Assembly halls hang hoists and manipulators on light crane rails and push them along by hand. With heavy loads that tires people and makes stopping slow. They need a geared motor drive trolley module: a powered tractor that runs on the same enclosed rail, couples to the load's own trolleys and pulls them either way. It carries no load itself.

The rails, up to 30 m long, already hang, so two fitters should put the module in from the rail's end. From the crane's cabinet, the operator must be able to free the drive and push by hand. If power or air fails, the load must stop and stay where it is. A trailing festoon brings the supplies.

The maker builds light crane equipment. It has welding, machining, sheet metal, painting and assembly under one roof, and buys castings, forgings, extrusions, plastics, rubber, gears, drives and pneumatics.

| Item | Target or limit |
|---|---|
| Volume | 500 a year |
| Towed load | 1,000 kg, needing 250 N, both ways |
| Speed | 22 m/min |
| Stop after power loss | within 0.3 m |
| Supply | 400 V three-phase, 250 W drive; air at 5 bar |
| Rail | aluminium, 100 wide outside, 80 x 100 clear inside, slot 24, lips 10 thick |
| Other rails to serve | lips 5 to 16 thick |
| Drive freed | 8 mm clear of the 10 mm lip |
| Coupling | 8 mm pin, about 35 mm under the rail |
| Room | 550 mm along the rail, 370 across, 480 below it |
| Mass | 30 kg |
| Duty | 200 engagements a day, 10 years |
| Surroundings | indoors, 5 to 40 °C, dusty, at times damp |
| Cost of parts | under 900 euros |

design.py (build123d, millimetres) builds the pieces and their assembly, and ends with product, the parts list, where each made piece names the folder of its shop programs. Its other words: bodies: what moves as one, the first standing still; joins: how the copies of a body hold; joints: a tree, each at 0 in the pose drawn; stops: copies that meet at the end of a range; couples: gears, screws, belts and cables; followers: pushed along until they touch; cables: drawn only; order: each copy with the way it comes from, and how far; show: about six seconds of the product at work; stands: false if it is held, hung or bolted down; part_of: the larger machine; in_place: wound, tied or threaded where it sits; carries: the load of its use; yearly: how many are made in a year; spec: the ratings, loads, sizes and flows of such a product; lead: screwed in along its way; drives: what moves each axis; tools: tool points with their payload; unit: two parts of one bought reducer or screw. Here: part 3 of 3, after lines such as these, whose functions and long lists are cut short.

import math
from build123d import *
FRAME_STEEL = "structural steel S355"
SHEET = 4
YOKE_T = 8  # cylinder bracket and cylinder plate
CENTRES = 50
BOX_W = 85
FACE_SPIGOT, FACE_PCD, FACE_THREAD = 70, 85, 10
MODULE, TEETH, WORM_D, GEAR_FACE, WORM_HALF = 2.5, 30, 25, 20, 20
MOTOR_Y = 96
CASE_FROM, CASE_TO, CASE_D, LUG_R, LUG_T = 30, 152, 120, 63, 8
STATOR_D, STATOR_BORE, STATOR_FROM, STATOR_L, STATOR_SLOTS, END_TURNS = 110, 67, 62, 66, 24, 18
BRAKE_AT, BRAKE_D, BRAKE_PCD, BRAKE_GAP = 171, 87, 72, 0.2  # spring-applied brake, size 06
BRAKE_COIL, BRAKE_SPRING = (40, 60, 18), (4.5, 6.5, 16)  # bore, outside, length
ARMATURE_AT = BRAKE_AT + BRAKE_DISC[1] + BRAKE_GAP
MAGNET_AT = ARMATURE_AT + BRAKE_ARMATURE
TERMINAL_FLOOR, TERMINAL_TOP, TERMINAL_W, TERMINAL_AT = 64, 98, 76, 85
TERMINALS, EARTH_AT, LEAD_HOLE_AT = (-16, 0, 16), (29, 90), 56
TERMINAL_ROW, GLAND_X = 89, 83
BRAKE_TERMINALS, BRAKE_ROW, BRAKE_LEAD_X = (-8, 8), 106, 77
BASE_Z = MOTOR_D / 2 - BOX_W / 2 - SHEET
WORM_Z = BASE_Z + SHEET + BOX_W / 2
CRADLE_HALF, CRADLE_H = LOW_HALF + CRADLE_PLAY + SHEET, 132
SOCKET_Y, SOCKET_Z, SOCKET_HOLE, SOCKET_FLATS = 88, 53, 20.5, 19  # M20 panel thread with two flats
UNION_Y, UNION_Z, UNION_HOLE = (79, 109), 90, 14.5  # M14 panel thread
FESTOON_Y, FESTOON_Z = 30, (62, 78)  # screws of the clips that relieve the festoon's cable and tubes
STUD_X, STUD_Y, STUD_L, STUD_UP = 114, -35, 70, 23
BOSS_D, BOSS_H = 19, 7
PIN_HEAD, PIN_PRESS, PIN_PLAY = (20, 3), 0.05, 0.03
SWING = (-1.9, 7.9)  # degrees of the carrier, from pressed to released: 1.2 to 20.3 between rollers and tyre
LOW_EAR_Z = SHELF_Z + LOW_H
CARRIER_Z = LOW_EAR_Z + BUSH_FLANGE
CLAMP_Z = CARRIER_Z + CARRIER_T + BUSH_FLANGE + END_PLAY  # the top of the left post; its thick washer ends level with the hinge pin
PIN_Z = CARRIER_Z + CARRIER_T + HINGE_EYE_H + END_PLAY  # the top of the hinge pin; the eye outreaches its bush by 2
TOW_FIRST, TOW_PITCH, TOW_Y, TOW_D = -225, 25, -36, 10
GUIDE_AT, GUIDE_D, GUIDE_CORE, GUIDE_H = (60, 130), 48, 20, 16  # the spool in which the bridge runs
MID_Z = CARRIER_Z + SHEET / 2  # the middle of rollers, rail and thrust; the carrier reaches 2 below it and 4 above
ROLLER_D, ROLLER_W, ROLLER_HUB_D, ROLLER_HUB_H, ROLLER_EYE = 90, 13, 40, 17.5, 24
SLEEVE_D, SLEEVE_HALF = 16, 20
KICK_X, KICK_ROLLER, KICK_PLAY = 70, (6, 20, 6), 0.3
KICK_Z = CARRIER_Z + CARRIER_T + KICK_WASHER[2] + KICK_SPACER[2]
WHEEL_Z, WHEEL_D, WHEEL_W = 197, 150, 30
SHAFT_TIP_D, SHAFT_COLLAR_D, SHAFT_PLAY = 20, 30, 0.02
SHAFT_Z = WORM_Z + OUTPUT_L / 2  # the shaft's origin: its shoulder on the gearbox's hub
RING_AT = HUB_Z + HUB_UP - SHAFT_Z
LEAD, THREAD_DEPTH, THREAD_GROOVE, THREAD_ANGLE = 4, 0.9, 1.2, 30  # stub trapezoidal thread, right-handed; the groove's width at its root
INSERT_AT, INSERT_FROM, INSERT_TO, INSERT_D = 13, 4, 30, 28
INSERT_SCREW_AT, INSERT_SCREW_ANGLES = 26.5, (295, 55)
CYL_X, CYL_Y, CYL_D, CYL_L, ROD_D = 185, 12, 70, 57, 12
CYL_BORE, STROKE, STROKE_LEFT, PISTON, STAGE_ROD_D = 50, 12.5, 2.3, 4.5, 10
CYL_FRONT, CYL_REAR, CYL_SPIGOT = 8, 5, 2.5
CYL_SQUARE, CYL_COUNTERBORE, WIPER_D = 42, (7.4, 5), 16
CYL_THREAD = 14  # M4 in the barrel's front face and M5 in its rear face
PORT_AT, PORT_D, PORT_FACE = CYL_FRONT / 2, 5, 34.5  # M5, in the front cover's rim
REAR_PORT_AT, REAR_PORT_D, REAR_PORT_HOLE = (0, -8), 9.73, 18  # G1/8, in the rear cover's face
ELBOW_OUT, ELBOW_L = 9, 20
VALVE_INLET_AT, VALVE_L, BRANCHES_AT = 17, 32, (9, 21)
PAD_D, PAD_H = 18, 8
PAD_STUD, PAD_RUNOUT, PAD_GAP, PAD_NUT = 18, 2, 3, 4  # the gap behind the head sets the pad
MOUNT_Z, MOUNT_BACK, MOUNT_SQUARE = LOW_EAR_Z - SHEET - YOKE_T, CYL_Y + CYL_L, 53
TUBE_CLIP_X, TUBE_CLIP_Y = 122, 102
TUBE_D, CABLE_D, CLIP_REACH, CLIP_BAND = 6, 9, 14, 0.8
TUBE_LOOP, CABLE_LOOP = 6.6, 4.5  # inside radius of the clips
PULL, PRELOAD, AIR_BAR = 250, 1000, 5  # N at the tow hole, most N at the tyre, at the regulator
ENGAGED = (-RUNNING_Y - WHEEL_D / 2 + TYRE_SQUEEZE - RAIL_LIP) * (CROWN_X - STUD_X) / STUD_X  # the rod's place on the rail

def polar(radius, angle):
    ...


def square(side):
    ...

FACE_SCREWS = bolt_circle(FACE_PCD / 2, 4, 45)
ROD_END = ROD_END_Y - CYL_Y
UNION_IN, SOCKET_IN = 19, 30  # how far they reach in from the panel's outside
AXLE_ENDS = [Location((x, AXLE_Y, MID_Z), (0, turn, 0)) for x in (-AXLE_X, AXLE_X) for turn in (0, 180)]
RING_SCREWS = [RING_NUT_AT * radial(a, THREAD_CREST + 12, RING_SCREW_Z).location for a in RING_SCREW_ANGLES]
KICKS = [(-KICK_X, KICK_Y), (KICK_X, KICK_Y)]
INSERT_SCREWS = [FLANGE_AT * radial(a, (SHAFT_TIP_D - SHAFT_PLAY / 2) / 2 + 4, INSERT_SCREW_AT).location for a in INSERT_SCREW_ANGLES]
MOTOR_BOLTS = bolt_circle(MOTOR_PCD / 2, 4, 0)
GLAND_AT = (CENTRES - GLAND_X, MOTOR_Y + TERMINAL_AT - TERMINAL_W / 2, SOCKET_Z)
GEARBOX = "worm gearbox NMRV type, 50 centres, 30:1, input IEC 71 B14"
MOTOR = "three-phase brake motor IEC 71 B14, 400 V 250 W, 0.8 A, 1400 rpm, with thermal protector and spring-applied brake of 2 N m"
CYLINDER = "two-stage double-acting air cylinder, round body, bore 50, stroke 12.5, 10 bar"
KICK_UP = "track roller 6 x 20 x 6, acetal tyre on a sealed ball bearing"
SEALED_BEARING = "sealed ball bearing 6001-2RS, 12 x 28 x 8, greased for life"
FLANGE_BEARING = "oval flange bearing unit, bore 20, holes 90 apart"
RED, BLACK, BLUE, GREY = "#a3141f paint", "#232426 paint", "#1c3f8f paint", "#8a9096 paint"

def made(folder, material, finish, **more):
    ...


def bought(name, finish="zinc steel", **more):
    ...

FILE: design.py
def part_of(unit, material, finish, grams, **more):
    return {"bought": unit, "material": material, "finish": finish, "grams": grams, **more}


def thread(d, pitch, start, end, male=False):
    return {"male": male, "d": d, "pitch": pitch, "from": list(start), "to": list(end)}


def copies(name, count, first=1):
    return [f"{name}-{k}" for k in range(first, first + count)]


def put(names, way, travel):
    return {"put": [names] if isinstance(names, str) else names, "from": list(way), "travel": travel}


def outward(place):
    """The way in which a screw at this place is drawn out."""
    return [round(v, 6) for v in Plane(place).z_dir]


def in_terminal_box(height, across_box, along):
    """A point at this height over the motor's axis."""
    return [CENTRES - height, MOTOR_Y + along, WORM_Z - across_box]


def cable(d, finish, *points):
    return {"d": d, "finish": finish, "through": [["frame", list(at), list(way)] for at, way in points]}


PIECES = {
    "Bearing bracket": made("bearing_bracket", FRAME_STEEL, RED),
    "Gearbox bracket": made("gearbox_bracket", FRAME_STEEL, RED),
    "Cradle": made("cradle", FRAME_STEEL, RED, threads=[thread(6, 1, (-CRADLE_HALF, FESTOON_Y, z - BASE_Z), (SHEET - CRADLE_HALF, FESTOON_Y, z - BASE_Z)) for z in FESTOON_Z]),
    "Cylinder bracket": made("cylinder_bracket", FRAME_STEEL, RED, threads=[thread(6, 1, (TUBE_CLIP_X, TUBE_CLIP_Y, 0), (TUBE_CLIP_X, TUBE_CLIP_Y, YOKE_T)),
                                                                           thread(10, 1.5, (*GUIDE_AT, YOKE_T), (*GUIDE_AT, 0))]),
    "Cylinder plate": made("cylinder_plate", FRAME_STEEL, RED),
    "Stud boss": made("stud_boss", "mild steel S235", RED, threads=[thread(10, 1.5, (0, 0, -BOSS_H), (0, 0, CLAMP_Z - LOW_EAR_Z + SHEET))]),
    "Hinge pin": made("hinge_pin", "steel C45", "blackened steel", threads=[thread(10, 1.5, (0, 0, PIN_Z - MOUNT_Z), (0, 0, -PIN_HEAD[1]))]),
    "Slide washer": made("slide_washer", "acetal (POM)", "black plastic"),
    "Tail guide": made("tail_guide", "acetal (POM)", "black plastic"),
    "Thick washer": made("thick_washer", "mild steel S235", "blackened steel"),
    "Large washer": made("large_washer", "mild steel S235", "blackened steel"),
    "Carrier plate": made("carrier_plate", FRAME_STEEL, BLACK),
    "Hinge eye": made("hinge_eye", "mild steel S235", BLACK),
    "Axle sleeve": made("axle_sleeve", "mild steel S235", BLACK),
    "Roller axle": made("roller_axle", "steel C45", "zinc steel"),
    "Roller core": made("roller_core", "free-cutting steel 11SMnPb30", "zinc steel"),
    "Roller": made("roller", "PA6", "#ebe9b4 plastic"),
    "Drive shaft": made("drive_shaft", "steel C45", "#5a4a3c steel"),
    "Wheel hub": made("wheel_hub", "steel C45", "blackened steel"),
    "Wheel centre": made("wheel_centre", "cast iron", BLACK),
    "Tyre": made("tyre", "rubber NR", "black rubber"),
    "Ring nut": made("ring_nut", "free-cutting steel 11SMnPb30", "blackened steel"),
    "Push pad": made("push_pad", "steel C45", "blackened steel", threads=[thread(8, 1.25, (0, 0, PAD_H + PAD_STUD), (0, 0, PAD_H + PAD_RUNOUT), male=True)]),

    "Gearbox case": part_of(GEARBOX, "aluminium A380", BLUE, 1250, threads=[thread(8, 1.25, (x, y, BOX_W / 2), (x, y, BOX_W / 2 - FACE_THREAD)) for x, y in FACE_SCREWS]),
    "Gearbox cover": part_of(GEARBOX, "aluminium A380", BLUE, 190, threads=[thread(8, 1.25, (x, y, -BOX_W / 2), (x, y, FACE_THREAD - BOX_W / 2)) for x, y in FACE_SCREWS]),
    "Gearbox cover screw": part_of(GEARBOX, "steel", BLUE, 4),
    "Input flange": part_of(GEARBOX, "aluminium A380", BLUE, 180),
    "Input flange screw": part_of(GEARBOX, "steel", "zinc steel", 7),
    "End cap": part_of(GEARBOX, "rubber NBR", "black rubber", 15),
    "Worm circlip": part_of(GEARBOX, "spring steel", "blackened steel", 9),
    "Rating plate": part_of(GEARBOX, "aluminium", "white paint", 1),
    "Oil plug": part_of(GEARBOX, "steel", "zinc steel", 10),
    "Worm": part_of(GEARBOX, "case-hardening steel 16MnCr5", "steel", 560),
    "Blind bearing outer ring": part_of(GEARBOX, "bearing steel 100Cr6", "steel", 90),
    "Blind bearing inner ring": part_of(GEARBOX, "bearing steel 100Cr6", "steel", 40),
    "Input bearing outer ring": part_of(GEARBOX, "bearing steel 100Cr6", "steel", 80),
    "Input bearing inner ring": part_of(GEARBOX, "bearing steel 100Cr6", "steel", 38),
    "Input seal": part_of(GEARBOX, "rubber NBR", "black rubber", 10),
    "Worm wheel": part_of(GEARBOX, "phosphor bronze", "bronze", 330),
    "Output hub": part_of(GEARBOX, "cast iron", "steel", 700),
    "Output bearing outer ring": part_of(GEARBOX, "bearing steel 100Cr6", "steel", 125),
    "Output bearing inner ring": part_of(GEARBOX, "bearing steel 100Cr6", "steel", 65),
    "Output seal": part_of(GEARBOX, "rubber NBR", "black rubber", 15),

    "Motor case": part_of(MOTOR, "aluminium A380", GREY, 1000,
                          threads=[thread(16, 1.5, (-GLAND_X, WORM_Z - SOCKET_Z, TERMINAL_AT - TERMINAL_W / 2), (-GLAND_X, WORM_Z - SOCKET_Z, TERMINAL_AT - TERMINAL_W / 2 + 6))]),
    "Drive shield": part_of(MOTOR, "aluminium A380", GREY, 380, threads=[thread(6, 1, (u, v, 0), (u, v, 12)) for u, v in MOTOR_BOLTS]),
    "Fan shield": part_of(MOTOR, "cast iron", GREY, 470),
    "Brake disc": part_of(MOTOR, "steel", "#4a4038 steel", 90),
    "Brake armature": part_of(MOTOR, "steel", "zinc steel", 190),
    "Brake magnet": part_of(MOTOR, "steel", "zinc steel", 560),
    "Brake coil": part_of(MOTOR, "copper", "copper", 130),
    "Brake spring": part_of(MOTOR, "spring steel", "steel", 1),  # free length 22
    "Brake screw": part_of(MOTOR, "steel", "zinc steel", 5),
    "Shield screw": part_of(MOTOR, "steel", "zinc steel", 4),
    "Stator": part_of(MOTOR, "electrical steel M400-50A", "steel", 2200),
    "Stator winding": part_of(MOTOR, "copper", "copper", 750),
    "Thermal protector": part_of(MOTOR, "steel", "zinc steel", 2),
    "Rotor": part_of(MOTOR, "electrical steel M400-50A", "steel", 1350),
    "Motor shaft": part_of(MOTOR, "steel C45", "steel", 500),
    "Motor bearing outer ring": part_of(MOTOR, "bearing steel 100Cr6", "steel", 32),
    "Motor bearing inner ring": part_of(MOTOR, "bearing steel 100Cr6", "steel", 13),
    "Fan": part_of(MOTOR, "PP", "black plastic", 30),
    "Fan cowl": part_of(MOTOR, "steel DC01", GREY, 390),
    "Cowl screw": part_of(MOTOR, "steel", "zinc steel", 1),
    "Terminal lid": part_of(MOTOR, "aluminium A380", GREY, 60),
    "Lid screw": part_of(MOTOR, "steel", "zinc steel", 2),
    "Terminal board": part_of(MOTOR, "bakelite", "#4a2c18 plastic", 20),
    "Terminal stud": part_of(MOTOR, "brass", "brass", 3),
    "Earth stud": part_of(MOTOR, "brass", "brass", 3),

    "Cylinder front cover": part_of(CYLINDER, "aluminium 6061-T6", "aluminium", 85, threads=[thread(PORT_D, 0.8, (PORT_FACE, 0, PORT_AT), (PORT_FACE - 6, 0, PORT_AT))]),
    "Cylinder cover screw": part_of(CYLINDER, "steel", "#5a5a5a steel", 2, threads=[thread(4, 0.7, (0, 0, 0), (0, 0, -16), male=True)]),
    "Cylinder barrel": part_of(CYLINDER, "aluminium 6063-T6", "aluminium", 240,
                               threads=[*[thread(4, 0.7, (u, v, CYL_FRONT), (u, v, CYL_FRONT + CYL_THREAD)) for u, v in square(CYL_SQUARE)],
                                        *[thread(5, 0.8, (u, v, CYL_L - CYL_REAR), (u, v, CYL_L - CYL_REAR - CYL_THREAD)) for u, v in square(CYL_SQUARE)]]),
    "Cylinder rear cover": part_of(CYLINDER, "aluminium 6061-T6", "aluminium", 60, threads=[thread(REAR_PORT_D, 0.907, (*REAR_PORT_AT, CYL_L), (*REAR_PORT_AT, CYL_L - 7))]),
    "Cover seal": part_of(CYLINDER, "rubber NBR", "black rubber", 0.2),
    "Rod scraper": part_of(CYLINDER, "brass", "brass", 1),
    "Rod guide": part_of(CYLINDER, "sintered bronze", "bronze", 4),
    "Rod seal": part_of(CYLINDER, "rubber NBR", "black rubber", 0.2),
    "Baffle seal": part_of(CYLINDER, "rubber NBR", "black rubber", 0.2),
    "Piston rod": part_of(CYLINDER, "steel C45", "chrome", 38, threads=[thread(8, 1.25, (0, 0, ROD_END), (0, 0, ROD_END + 14))]),
    "Piston": part_of(CYLINDER, "aluminium 6061-T6", "aluminium", 21),
    "Piston seal": part_of(CYLINDER, "rubber NBR", "black rubber", 0.5),

    "Flange bearing housing": part_of(FLANGE_BEARING, "cast iron", "#1b2622 paint", 280),
    "Flange bearing outer ring": part_of(FLANGE_BEARING, "bearing steel 100Cr6", "steel", 85),
    "Flange bearing inner ring": part_of(FLANGE_BEARING, "bearing steel 100Cr6", "#5a5148 steel", 60,
                                         threads=[thread(5, 0.8, (*polar(INSERT_D / 2, a), INSERT_SCREW_AT), (*polar(SHAFT_TIP_D / 2, a), INSERT_SCREW_AT)) for a in INSERT_SCREW_ANGLES]),
    "Roller bearing outer ring": part_of(SEALED_BEARING, "bearing steel 100Cr6", "steel", 15),
    "Roller bearing inner ring": part_of(SEALED_BEARING, "bearing steel 100Cr6", "steel", 7),
    "Kick-up roller": part_of(KICK_UP, "acetal (POM)", "black plastic", 4),
    "Kick-up inner ring": part_of(KICK_UP, "bearing steel 100Cr6", "steel", 1.5),
    "Kick-up spacer": bought("spacer 6.4 x 12 x 10", "blackened steel", material="steel", grams=6),
    "Kick-up washer": bought("large washer ISO 7093 M6", "blackened steel", material="steel", grams=2.8),
    "Kick-up screw": bought("ISO7380 M6x35", "blackened steel"),
    "Kick-up nut": bought("ISO7040 M6"),
    "Pivot bush": bought("PTFE-lined flanged bush ISO 3547 16 x 18 x 12", "bronze", material="sintered bronze", grams=6),
    "Spring pin": bought("spring pin ISO 8752 8x12", "steel", material="spring steel", grams=2.7),
    "Guide spacer": bought("spacer 10.5 x 15 x 16", material="steel", grams=11),
    "Guide screw": bought("ISO7380 M10x30"),
    "Circlip": bought("circlip DIN 471 12x1", "steel", material="spring steel", grams=0.5, flexible=True),
    "Bore circlip": bought("circlip DIN 472 28x1.2", "steel", material="spring steel", grams=1.8, flexible=True),
    "Gear key": bought("parallel key DIN 6885 A 8x7x63", "steel", material="steel C45", grams=27),
    "Hub key": bought("parallel key DIN 6885 A 6x6x32", "steel", material="steel C45", grams=9),
    "Stud": bought("ROD M10x70"),  # class 8.8
    "Clamp washer": bought("ISO7089 M10", "blackened steel"),
    "Clamp nut": bought("ISO4032 M10", "blackened steel"),  # 30 N m, onto the top of its post
    "Jack nut": bought("ISO4032 M10"),  # 30 N m, onto the clamp nut, which is held
    "Stud lock nut": bought("ISO7040 M10", "brass"),  # 30 N m; steel with yellow passivated zinc
    "Shelf screw": bought("ISO4762 M8x12"),
    "Base screw": bought("ISO7380 M8x12"),
    "Cradle washer": bought("ISO7089 M8"),
    "Cradle bolt": bought("ISO4762 M8x25"),
    "Cradle nut": bought("ISO7040 M8"),
    "Shaft end screw": bought("ISO7380 M10x20"),  # 30 N m, on a thick washer that spans the hub's bore
    "Wheel washer": bought("spring washer DIN 127 M6", "blackened steel", material="spring steel", grams=0.8),
    "Wheel screw": bought("ISO4762 M6x16", "blackened steel"),
    "Ring nut screw": bought("ISO4026 M5x12", "blackened steel"),  # with a brass tip
    "Bearing set screw": bought("ISO4026 M5x4", "blackened steel"),
    "Bearing washer": bought("ISO7089 M8"),
    "Bearing bolt": bought("ISO7380 M8x25"),
    "Bearing nut": bought("ISO7040 M8"),
    "Motor bolt": bought("ISO4017 M6x16"),
    "Cylinder screw": bought("ISO4762 M5x25"),
    "Pad nut": bought("ISO4035 M8"),
    "Air elbow": bought("push-in elbow M5 for 6 mm tube", "white plastic", material="PBT-GF30", grams=7, threads=[thread(PORT_D, 0.8, (0, 0, 0), (0, 0, -4), male=True)]),
    "Check valve": bought("pilot-operated check valve G1/8 for 6 mm tube, 10 bar", "aluminium", material="aluminium", grams=24,
                          threads=[thread(REAR_PORT_D, 0.907, (0, 0, 0), (0, 0, -6), male=True), thread(PORT_D, 0.8, (0, 0, VALVE_L), (0, 0, VALVE_L - 6))]),
    "Pilot branch": bought("push-in double elbow M5 for 6 mm tube", "white plastic", material="PBT-GF30", grams=12, threads=[thread(PORT_D, 0.8, (0, 0, 0), (0, 0, -4), male=True)]),
    "Bulkhead union": bought("push-in bulkhead union for 6 mm tube", "chrome", material="brass", grams=20, threads=[thread(14, 1, (0, 0, 0), (0, 0, 3 - UNION_IN), male=True)]),
    "Union nut": bought("ISO4035 M14x1"),
    "Motor socket": bought("M23 panel socket, 5 poles and earth, 630 V 20 A", "chrome", material="zinc", grams=60, threads=[thread(20, 1.5, (0, 0, 0), (0, 0, -17), male=True)]),
    "Socket nut": bought("ISO4035 M20x1.5"),
    "Cable gland": bought("GLAND M16", "black plastic"),
    "Tube clip": bought("P-clip 13 x 12 for M6", material="steel DC01", grams=5),
    "Cable clip": bought("P-clip 9 x 12 for M6", material="steel DC01", grams=4),
    "Clip screw": bought("ISO4762 M6x8"),
}
COUNTS = {"Gearbox cover screw": 8, "Input flange screw": 4, "Output bearing outer ring": 2, "Output bearing inner ring": 2, "Output seal": 2, "Shield screw": 8,
          "Motor bearing outer ring": 2, "Motor bearing inner ring": 2, "Cowl screw": 4, "Lid screw": 4, "Terminal stud": 5,
          "Brake spring": 6, "Brake screw": 3, "Cylinder cover screw": 4, "Cover seal": 2, "Piston": 2, "Piston seal": 2}


def unit(name):
    """All copies that come as this bought unit."""
    return [copy for piece, about in PIECES.items() if about.get("bought") == name for copy in copies(piece, COUNTS.get(piece, 1))]


def roller_steps(k):
    """Roller k with its bearing, from its own side of the carrier."""
    out = (0, 0, 1 if k % 2 else -1)
    bearing = [f"Roller bearing outer ring-{k}", f"Roller bearing inner ring-{k}"]
    return [{"group": f"roller {k}", "steps": [{"put": [f"Roller core-{k}"]}, put(f"Roller-{k}", out, 20), put(bearing, out, 20), put(f"Bore circlip-{k}", out, 15)]},
            put(f"@roller {k}", out, 25), put(f"Circlip-{k}", out, 15)]


def kick_steps(k):
    """Kick-up roller k; it is set to the lip with a feeler gauge, and clamped."""
    return [put(f"Kick-up washer-{k}", Z, 10), put(f"Kick-up spacer-{k}", Z, 15), put([f"Kick-up roller-{k}", f"Kick-up inner ring-{k}"], Z, 15),
            put(f"Kick-up screw-{k}", Z, 40), put(f"Kick-up washer-{k + 2}", BELOW, 15), put(f"Kick-up nut-{k}", BELOW, 15)]


def tube(*points):
    return cable(TUBE_D, "white plastic", *points)


def feed(outlet, side, union_y):
    """From an outlet at the check valve, round the yoke's end, through the clip under it and over the motor to its bulkhead union."""
    y, clip_y = MOUNT_BACK + outlet, TUBE_CLIP_Y + CLIP_REACH + side * (TUBE_D / 2 + 0.1)
    below = (3 * y + clip_y) / 4
    return tube(((OUTLET_X - 11, y, VALVE_Z), X), ((OUTLET_X, y, VALVE_Z), X), ((OUTLET_X + TUBE_R, (y + below) / 2, VALVE_Z - TUBE_R), BELOW),
                ((OUTLET_X, below, VALVE_Z - 2 * TUBE_R), (-1, (clip_y - y) / 100, 0)),
                ((TUBE_CLIP_X + 8, clip_y, TUBE_Z), LEFT), ((TUBE_CLIP_X - 8, clip_y, TUBE_Z), LEFT), ((CENTRES - 10, clip_y, TUBE_Z - 5), (-1, 0, -0.2)),
                ((UNION_IN + 4 - CRADLE_HALF, union_y, UNION_Z), LEFT), ((UNION_IN - 11 - CRADLE_HALF, union_y, UNION_Z), LEFT))


X, Y, Z = (1, 0, 0), (0, 1, 0), (0, 0, 1)
LEFT, FRONT, BELOW = (-1, 0, 0), (0, -1, 0), (0, 0, -1)
TOW_AT = [TOW_FIRST, TOW_Y, MID_Z]
THRUST = round(math.pi * (2 * CYL_BORE ** 2 - STAGE_ROD_D ** 2) / 4 * AIR_BAR / 10)
HINGE_LOAD = round(THRUST * CYL_X / STUD_X)  # thrust, tyre and the frame's weight
ELBOW_X, ELBOW_Y, OUTLET_X = CYL_X + PORT_FACE + ELBOW_OUT, CYL_Y + PORT_AT + ELBOW_L, CYL_X + ELBOW_L
TUBE_R, TUBE_Z, VALVE_Z = 20, MOUNT_Z - TUBE_LOOP - CLIP_BAND, MID_Z - REAR_PORT_AT[1]
BRANCH_Y, BOX_END = MOUNT_BACK + VALVE_L + BRANCHES_AT[0], TERMINAL_AT + TERMINAL_W / 2
CABLE_END = TERMINAL_AT - TERMINAL_W / 2 + 11
SPLAY = WORM_Z - SOCKET_Z

product = {
    "name": "Rail tractor, friction drive trolley module",
    "yearly": 500,
    "pieces": PIECES,
    "bodies": {
        "frame": ["Gearbox bracket-1"],
        "carrier": ["Carrier plate-1", "Hinge eye-1", "Pivot bush-1", *copies("Axle sleeve", 2), *copies("Roller axle", 2), *copies("Roller bearing inner ring", 4), *copies("Circlip", 4),
                    *copies("Kick-up inner ring", 2), *copies("Kick-up spacer", 2), *copies("Kick-up washer", 4), *copies("Kick-up screw", 2), *copies("Kick-up nut", 2)],
        **{f"roller {k}": [f"Roller-{k}", f"Roller core-{k}", f"Roller bearing outer ring-{k}", f"Bore circlip-{k}"] for k in range(1, 5)},
        **{f"kick-up {k}": [f"Kick-up roller-{k}"] for k in (1, 2)},
        "wheel": ["Drive shaft-1", "Gear key-1", "Hub key-1", "Thick washer-4", "Shaft end screw-1", "Wheel hub-1", "Wheel centre-1", "Tyre-1", *copies("Wheel screw", 3),
                  *copies("Wheel washer", 3), "Ring nut-1", *copies("Ring nut screw", 2), "Flange bearing inner ring-1", *copies("Bearing set screw", 2),
                  "Worm wheel-1", "Output hub-1", *copies("Output bearing inner ring", 2)],
        "rotor": ["Worm-1", "Blind bearing inner ring-1", "Input bearing inner ring-1", "Motor shaft-1", "Rotor-1", "Brake disc-1", "Fan-1", *copies("Motor bearing inner ring", 2)],
        "rod": ["Piston rod-1", *copies("Piston", 2), *copies("Piston seal", 2), "Push pad-1", "Pad nut-1"],
    },
    # Studs, and screws in tapped holes without a spring washer or lock nut, go in with medium threadlocker.
    "joins": [
        ["Stud boss-1", "Gearbox bracket-1", "weld"],  # TIG fillet round the head
        *[[pin, piece, "press"] for pin in (*copies("Spring pin", 2), "Hinge pin-1") for piece in ("Cylinder bracket-1", "Gearbox bracket-1")],
        ["Cylinder bracket-1", "Gearbox bracket-1", "weld"],  # MAG fillets, 3, along the outer edges of the legs and round their tips only
        ["Cylinder plate-1", "Cylinder bracket-1", "weld"],  # MAG fillets, 3, of one length above and below the yoke, between the screws
        ["Hinge eye-1", "Carrier plate-1", "weld"],  # TIG seam round the eye
        ["Pivot bush-1", "Hinge eye-1", "press"],
        *[[sleeve, "Carrier plate-1", "weld"] for sleeve in copies("Axle sleeve", 2)],  # TIG fillet on the side without the collar
        *[[f"Roller-{k}", f"Roller core-{k}", "overmould"] for k in range(1, 5)],
        *[[f"Roller bearing outer ring-{k}", f"Roller core-{k}", "press"] for k in range(1, 5)],
        *[[f"Circlip-{k}", f"Roller axle-{(k + 1) // 2}", "snap"] for k in range(1, 5)],
        *[[f"Bore circlip-{k}", f"Roller core-{k}", "snap"] for k in range(1, 5)],
        ["Tyre-1", "Wheel centre-1", "overmould"],
    ],
    "joints": [
        {"name": "wheel", "type": "hinge", "on": "frame", "moves": "wheel", "at": [0, 0, WHEEL_Z], "axis": Z},
        {"name": "motor", "type": "hinge", "on": "frame", "moves": "rotor", "at": [CENTRES, 0, WORM_Z], "axis": Y},
        {"name": "cylinder", "type": "slide", "on": "frame", "moves": "rod", "at": [CYL_X, CYL_Y, MID_Z], "axis": FRONT, "range": [STROKE_LEFT - STROKE, STROKE_LEFT]},
        {"name": "carrier", "type": "hinge", "on": "frame", "moves": "carrier", "at": [STUD_X, STUD_Y, MID_Z], "axis": Z, "range": list(SWING)},
        *[{"name": f"roller {k}", "type": "hinge", "on": "carrier", "moves": f"roller {k}", "at": list((end * Location((0, 0, SLEEVE_HALF + 4))).position), "axis": Z}
          for k, end in enumerate(AXLE_ENDS, 1)],
        *[{"name": f"kick-up {k}", "type": "hinge", "on": "carrier", "moves": f"kick-up {k}", "at": [x, y, KICK_Z + KICK_ROLLER[2] / 2], "axis": Z} for k, (x, y) in enumerate(KICKS, 1)],
    ],
    "stops": [
        {"joint": "cylinder", "at": STROKE_LEFT, "between": ["Piston-1", "Cylinder front cover-1"]},
        {"joint": "cylinder", "at": STROKE_LEFT - STROKE, "between": ["Piston-2", "Cylinder rear cover-1"]},
        *[{"joint": "carrier", "at": end, "between": ["Carrier plate-1", "Stud boss-1"]} for end in SWING],
    ],
    "couples": [{"follows": "motor", "drive": "wheel", "ratio": -TEETH, "between": ["Worm-1", "Worm wheel-1"], "unit": True}],
    # On the rail the carrier stays level, the frame rocks, and its weight keeps the pad on the arm; here the frame stands and the carrier follows
    "followers": [{"joint": "carrier", "between": ["Carrier plate-1", "Push pad-1"], "toward": 1}],
    "drives": [
        {"joint": "wheel", "by": ["Stator-1", "Rotor-1"], "rated": 35, "peak": 70, "speed": 280, "brake": True},  # 1.7 N m x 30 x 0.7; 22 m/min
        {"joint": "cylinder", "by": ["Cylinder barrel-1", "Piston-1"], "rated": 1750, "peak": THRUST, "speed": 40},  # rated: less seal friction; 900 N on the tyre
    ],
    # Supply, from the crane's cabinet by festoon; its tow rope hooks into a spare eye of the carrier, and two clips on the cradle relieve plug and unions:
    #   400 V three-phase, 0.8 A, from a fused inverter with overload protection -> M23 socket, whose shell is earthed -> cable 6G1.5 -> gland ->
    #   U1, V1, W1 and the earth stud -> leads to the winding, whose star point is its thermal protector.
    #   205 V DC, 0.1 A, from a rectifier behind the brake contactor -> two more poles and cores -> two studs -> the brake's coil.
    #   The stop button, the pressure switch and the limit switches at the rail's buffers open the inverter's safe-torque-off input and the brake
    #   contactor: the springs close the brake, and the tyre stops 1000 kg in 0.2 m. No encoder.
    #   Air, 5 bar, from a regulator, pressure switch and throttled 5/2 valve -> two bulkhead unions -> 6 mm tubes. Press: check valve -> rear port.
    #   Release: the check valve's pilot -> front port. If the air fails or a tube comes off, the check valve keeps the tyre pressed.
    #   A hand lever in the cabinet then cuts both lines off from the 5/2 valve, vents the pressing line and puts air from a 2 l tank on the release line, for one release.
    "cables": [
        cable(CABLE_D, "black rubber", ((15 - CRADLE_HALF, SOCKET_Y, SOCKET_Z), X), ((SOCKET_IN - CRADLE_HALF, SOCKET_Y, SOCKET_Z), X),
              ((GLAND_AT[0], GLAND_AT[1] - 25, SOCKET_Z), Y), (in_terminal_box(GLAND_X, SPLAY, CABLE_END), Y)),
        *[cable(2.4, colour, (in_terminal_box(GLAND_X + 1, SPLAY + k * 2.5, CABLE_END), Y), (in_terminal_box(TERMINAL_FLOOR + 15.5, at, TERMINAL_ROW - 2), Y))
          for k, at, colour in zip((-1, 0, 1), TERMINALS, ("#6b3f1d plastic", "black plastic", "grey plastic"))],
        cable(2.4, "#9ac222 plastic", (in_terminal_box(GLAND_X - 2, SPLAY, CABLE_END), Y), (in_terminal_box(TERMINAL_FLOOR + 5, EARTH_AT[0], EARTH_AT[1] - 2), Y)),
        *[cable(2, "#c8562a plastic", (in_terminal_box(STATOR_BORE / 2 + 15, at / 6, LEAD_HOLE_AT), LEFT), (in_terminal_box(TERMINAL_FLOOR + 1, at / 6, LEAD_HOLE_AT), LEFT),
                (in_terminal_box(TERMINAL_FLOOR + 12, at / 3, LEAD_HOLE_AT + 12), Y), (in_terminal_box(TERMINAL_FLOOR + 13.3, at, TERMINAL_ROW - 2), Y)) for at in TERMINALS],
        *[cable(2.4, colour, (in_terminal_box(GLAND_X + 3, SPLAY + at / 6, CABLE_END), Y), (in_terminal_box(TERMINAL_TOP - 6, at, TERMINAL_ROW - 2), Y),
                (in_terminal_box(TERMINAL_FLOOR + 15.5, at, BRAKE_ROW - 2), (0.5, 1, 0))) for at, colour in zip(BRAKE_TERMINALS, ("red plastic", "white plastic"))],
        *[cable(1.5, colour, (in_terminal_box(TERMINAL_FLOOR + 13.3, at, BRAKE_ROW + 2), Y), (in_terminal_box(BRAKE_LEAD_X, at / 8, BOX_END - 3), Y))
          for at, colour in zip(BRAKE_TERMINALS, ("red plastic", "white plastic"))],
        cable(4, "grey plastic", (in_terminal_box(BRAKE_LEAD_X, 0, BOX_END - 3), Y), (in_terminal_box(BRAKE_LEAD_X, 0, BOX_END + 2), Y),
              (in_terminal_box(CASE_D / 2 + 4, 0, CASE_TO + 2), Y), (in_terminal_box(CASE_D / 2 + 4, 0, ARMATURE_AT), Y),
              (in_terminal_box(BRAKE_D / 2 + 1, 0, MAGNET_AT + BRAKE_COIL[2] - 4), X), (in_terminal_box(BRAKE_COIL[1] / 2, 0, MAGNET_AT + BRAKE_COIL[2] - 4), X)),
        feed(VALVE_INLET_AT, -1, UNION_Y[0]),
        feed(VALVE_L + BRANCHES_AT[1], 1, UNION_Y[1]),
        tube(((ELBOW_X, ELBOW_Y - 11, MID_Z), Y), ((ELBOW_X, ELBOW_Y, MID_Z), Y), ((ELBOW_X + 8, BRANCH_Y - 28, MID_Z + 5), Y),
             ((OUTLET_X + 3, BRANCH_Y, VALVE_Z), LEFT), ((OUTLET_X - 11, BRANCH_Y, VALVE_Z), LEFT)),
    ],
    "order": [
        {"put": unit(GEARBOX)},
        {"group": "motor", "steps": [{"put": unit(MOTOR)}, put("Cable gland-1", FRONT, 12)]},
        put("@motor", Y, 40),
        *[{"put": [f"Motor bolt-{k}"], "path": [[0, -17, 0], [2 * u, 0, -2 * v]]} for k, (u, v) in enumerate(MOTOR_BOLTS, 1)],
        {"group": "lower hat", "steps": [{"put": ["Gearbox bracket-1"]}, put("Stud boss-1", BELOW, 20), put("Cylinder bracket-1", BELOW, 70), put(copies("Spring pin", 2), Z, 15),
                                         put("Cylinder plate-1", FRONT, 20), put("Hinge pin-1", BELOW, 30)]},
        put("@lower hat", Z, 40),
        put(copies("Shelf screw", 4), Z, 70),
        {"group": "shaft", "steps": [{"put": ["Drive shaft-1"]}, put("Gear key-1", Y, 15)]},
        put("@shaft", Z, 150),
        put("Thick washer-4", BELOW, 30),
        put("Shaft end screw-1", BELOW, 40),
        put("Cradle-1", BELOW, 170),
        put(copies("Base screw", 4), BELOW, 30),
        put(copies("Cradle washer", 2), LEFT, 60),
        put(copies("Cradle bolt", 2), LEFT, 60),
        put(copies("Cradle nut", 2), X, 20),
        put(copies("Cradle washer", 2, 3), X, 60),
        put(copies("Cradle bolt", 2, 3), X, 60),
        put(copies("Cradle nut", 2, 3), LEFT, 20),
        put("Motor socket-1", LEFT, 40),
        put("Socket nut-1", X, 28),
        put(copies("Bulkhead union", 2), LEFT, 30),
        put(copies("Union nut", 2), X, 20),
        put("Tube clip-1", BELOW, 20),
        put("Clip screw-1", BELOW, 20),
        put(["Tube clip-2", "Cable clip-1"], LEFT, 20),
        put(copies("Clip screw", 2, 2), LEFT, 20),
        put(copies("Stud", 2), Z, 30),
        put("Slide washer-1", Z, 70),
        put("Hub key-1", Y, 15),
        {"group": "carrier", "steps": [{"put": ["Carrier plate-1"]}, put(copies("Axle sleeve", 2), BELOW, 30), put("Hinge eye-1", Z, 15), put("Pivot bush-1", BELOW, 20),
                                       put(copies("Roller axle", 2), Z, 55), *[step for k in range(1, 5) for step in roller_steps(k)], *kick_steps(1), *kick_steps(2)]},
        put("@carrier", Z, 190),
        put("Slide washer-2", Z, 60),
        put("Thick washer-1", Z, 60),
        put(copies("Clamp washer", 2), Z, 60),
        put(copies("Clamp nut", 2), Z, 60),
        put("Tail guide-1", Y, 50),
        put("Guide spacer-1", Z, 20),
        put("Large washer-3", Z, 15),
        put("Guide screw-1", Z, 40),
        {"group": "wheel", "steps": [{"put": ["Wheel centre-1"]}, {"put": ["Tyre-1"], "in_place": "poured"},  # pressed and vulcanised in its mould
                                     put("Wheel hub-1", BELOW, 40), put(copies("Wheel washer", 3), Z, 20), put(copies("Wheel screw", 3), Z, 30)]},
        put("@wheel", Z, 160),
        {**put("Ring nut-1", Z, 26 * LEAD), "lead": LEAD, "at": [0, 0, SHAFT_Z + RING_AT]},
        *[put(f"Ring nut screw-{k}", outward(place), 20) for k, place in enumerate(RING_SCREWS, 1)],
        put(copies("Jack nut", 2), Z, 45),
        put(copies("Thick washer", 2, 2), Z, 35),
        {"group": "upper hat", "steps": [{"put": ["Bearing bracket-1"]}, put(unit(FLANGE_BEARING), BELOW, 135), put(copies("Bearing washer", 2), Z, 10),
                                         put(copies("Bearing bolt", 2), Z, 30), put(copies("Bearing nut", 2), BELOW, 20)]},
        put("@upper hat", Z, 130),
        put(copies("Large washer", 2), Z, 25),
        put(copies("Stud lock nut", 2), Z, 25),
        *[put(f"Bearing set screw-{k}", outward(place), 15) for k, place in enumerate(INSERT_SCREWS, 1)],
        {"group": "pad", "steps": [{"put": ["Push pad-1"]}, put("Pad nut-1", Y, 20)]},
        {"group": "cylinder", "steps": [{"put": unit(CYLINDER)}, put("@pad", FRONT, 20), put("Air elbow-1", X, 15)]},
        put("@cylinder", Z, 80),
        put(copies("Cylinder screw", 4), Y, 30),
        put("Check valve-1", Y, 30),
        put("Pilot branch-1", Y, 15),
    ],
    "show": [
        {"move": {"cylinder": STROKE_LEFT - STROKE}, "seconds": 0.8},
        {"move": {"cylinder": ENGAGED}, "seconds": 0.8},
        {"move": {"wheel": 500, **{f"roller {k}": -500 * WHEEL_D / ROLLER_D for k in range(1, 5)}}, "seconds": 1.8, "steady": True},
        {"move": {"wheel": 0, **{f"roller {k}": 0 for k in range(1, 5)}}, "seconds": 1.8, "steady": True},
        {"move": {"cylinder": STROKE_LEFT - STROKE}, "seconds": 0.8},
        {"move": {"cylinder": 0}, "seconds": 0.8},
    ],
    "tools": [{"on": "Carrier plate-1", "at": TOW_AT, "payload_kg": 0}],  # it only tows: the load hangs on trolleys of its own
    "carries": [{"on": ["Carrier plate-1"], "newtons": PULL, "way": LEFT}],
    "stands": False,  # it hangs by its rollers in the rail
    "part_of": "light crane with enclosed rail",
    "spec": {
        "grams": 26000,
        "volts": 400,
        "watts": 250,
        "flows": [{"of": "air", "bar": AIR_BAR, "in": [OUTLET_X - 6, MOUNT_BACK + VALVE_INLET_AT, VALVE_Z], "out": [CYL_X, MOUNT_BACK - 12, VALVE_Z], "bore": 3}],
        "work": [{"drive": "cylinder", "by": "fluid", "out": "carrier", "travel": 9.5, "newtons": PRELOAD * STUD_X, "rated": THRUST}],
        "loads": [{"on": "Carrier plate-1", "newtons": PULL, "way": LEFT, "at": TOW_AT},
                  {"on": "Cylinder plate-1", "newtons": THRUST, "way": Y, "at": [CYL_X, MOUNT_BACK, MID_Z]},
                  {"on": "Hinge pin-1", "newtons": HINGE_LOAD, "way": FRONT, "at": [STUD_X, STUD_Y, (CARRIER_Z + PIN_Z) / 2]},
                  {"on": "Tyre-1", "newtons": PRELOAD, "way": Y, "at": [0, -WHEEL_D / 2, WHEEL_Z]},
                  {"joint": "wheel", "newton_metres": 35}, {"in": "Cylinder barrel-1", "bar": AIR_BAR}],
    },
}
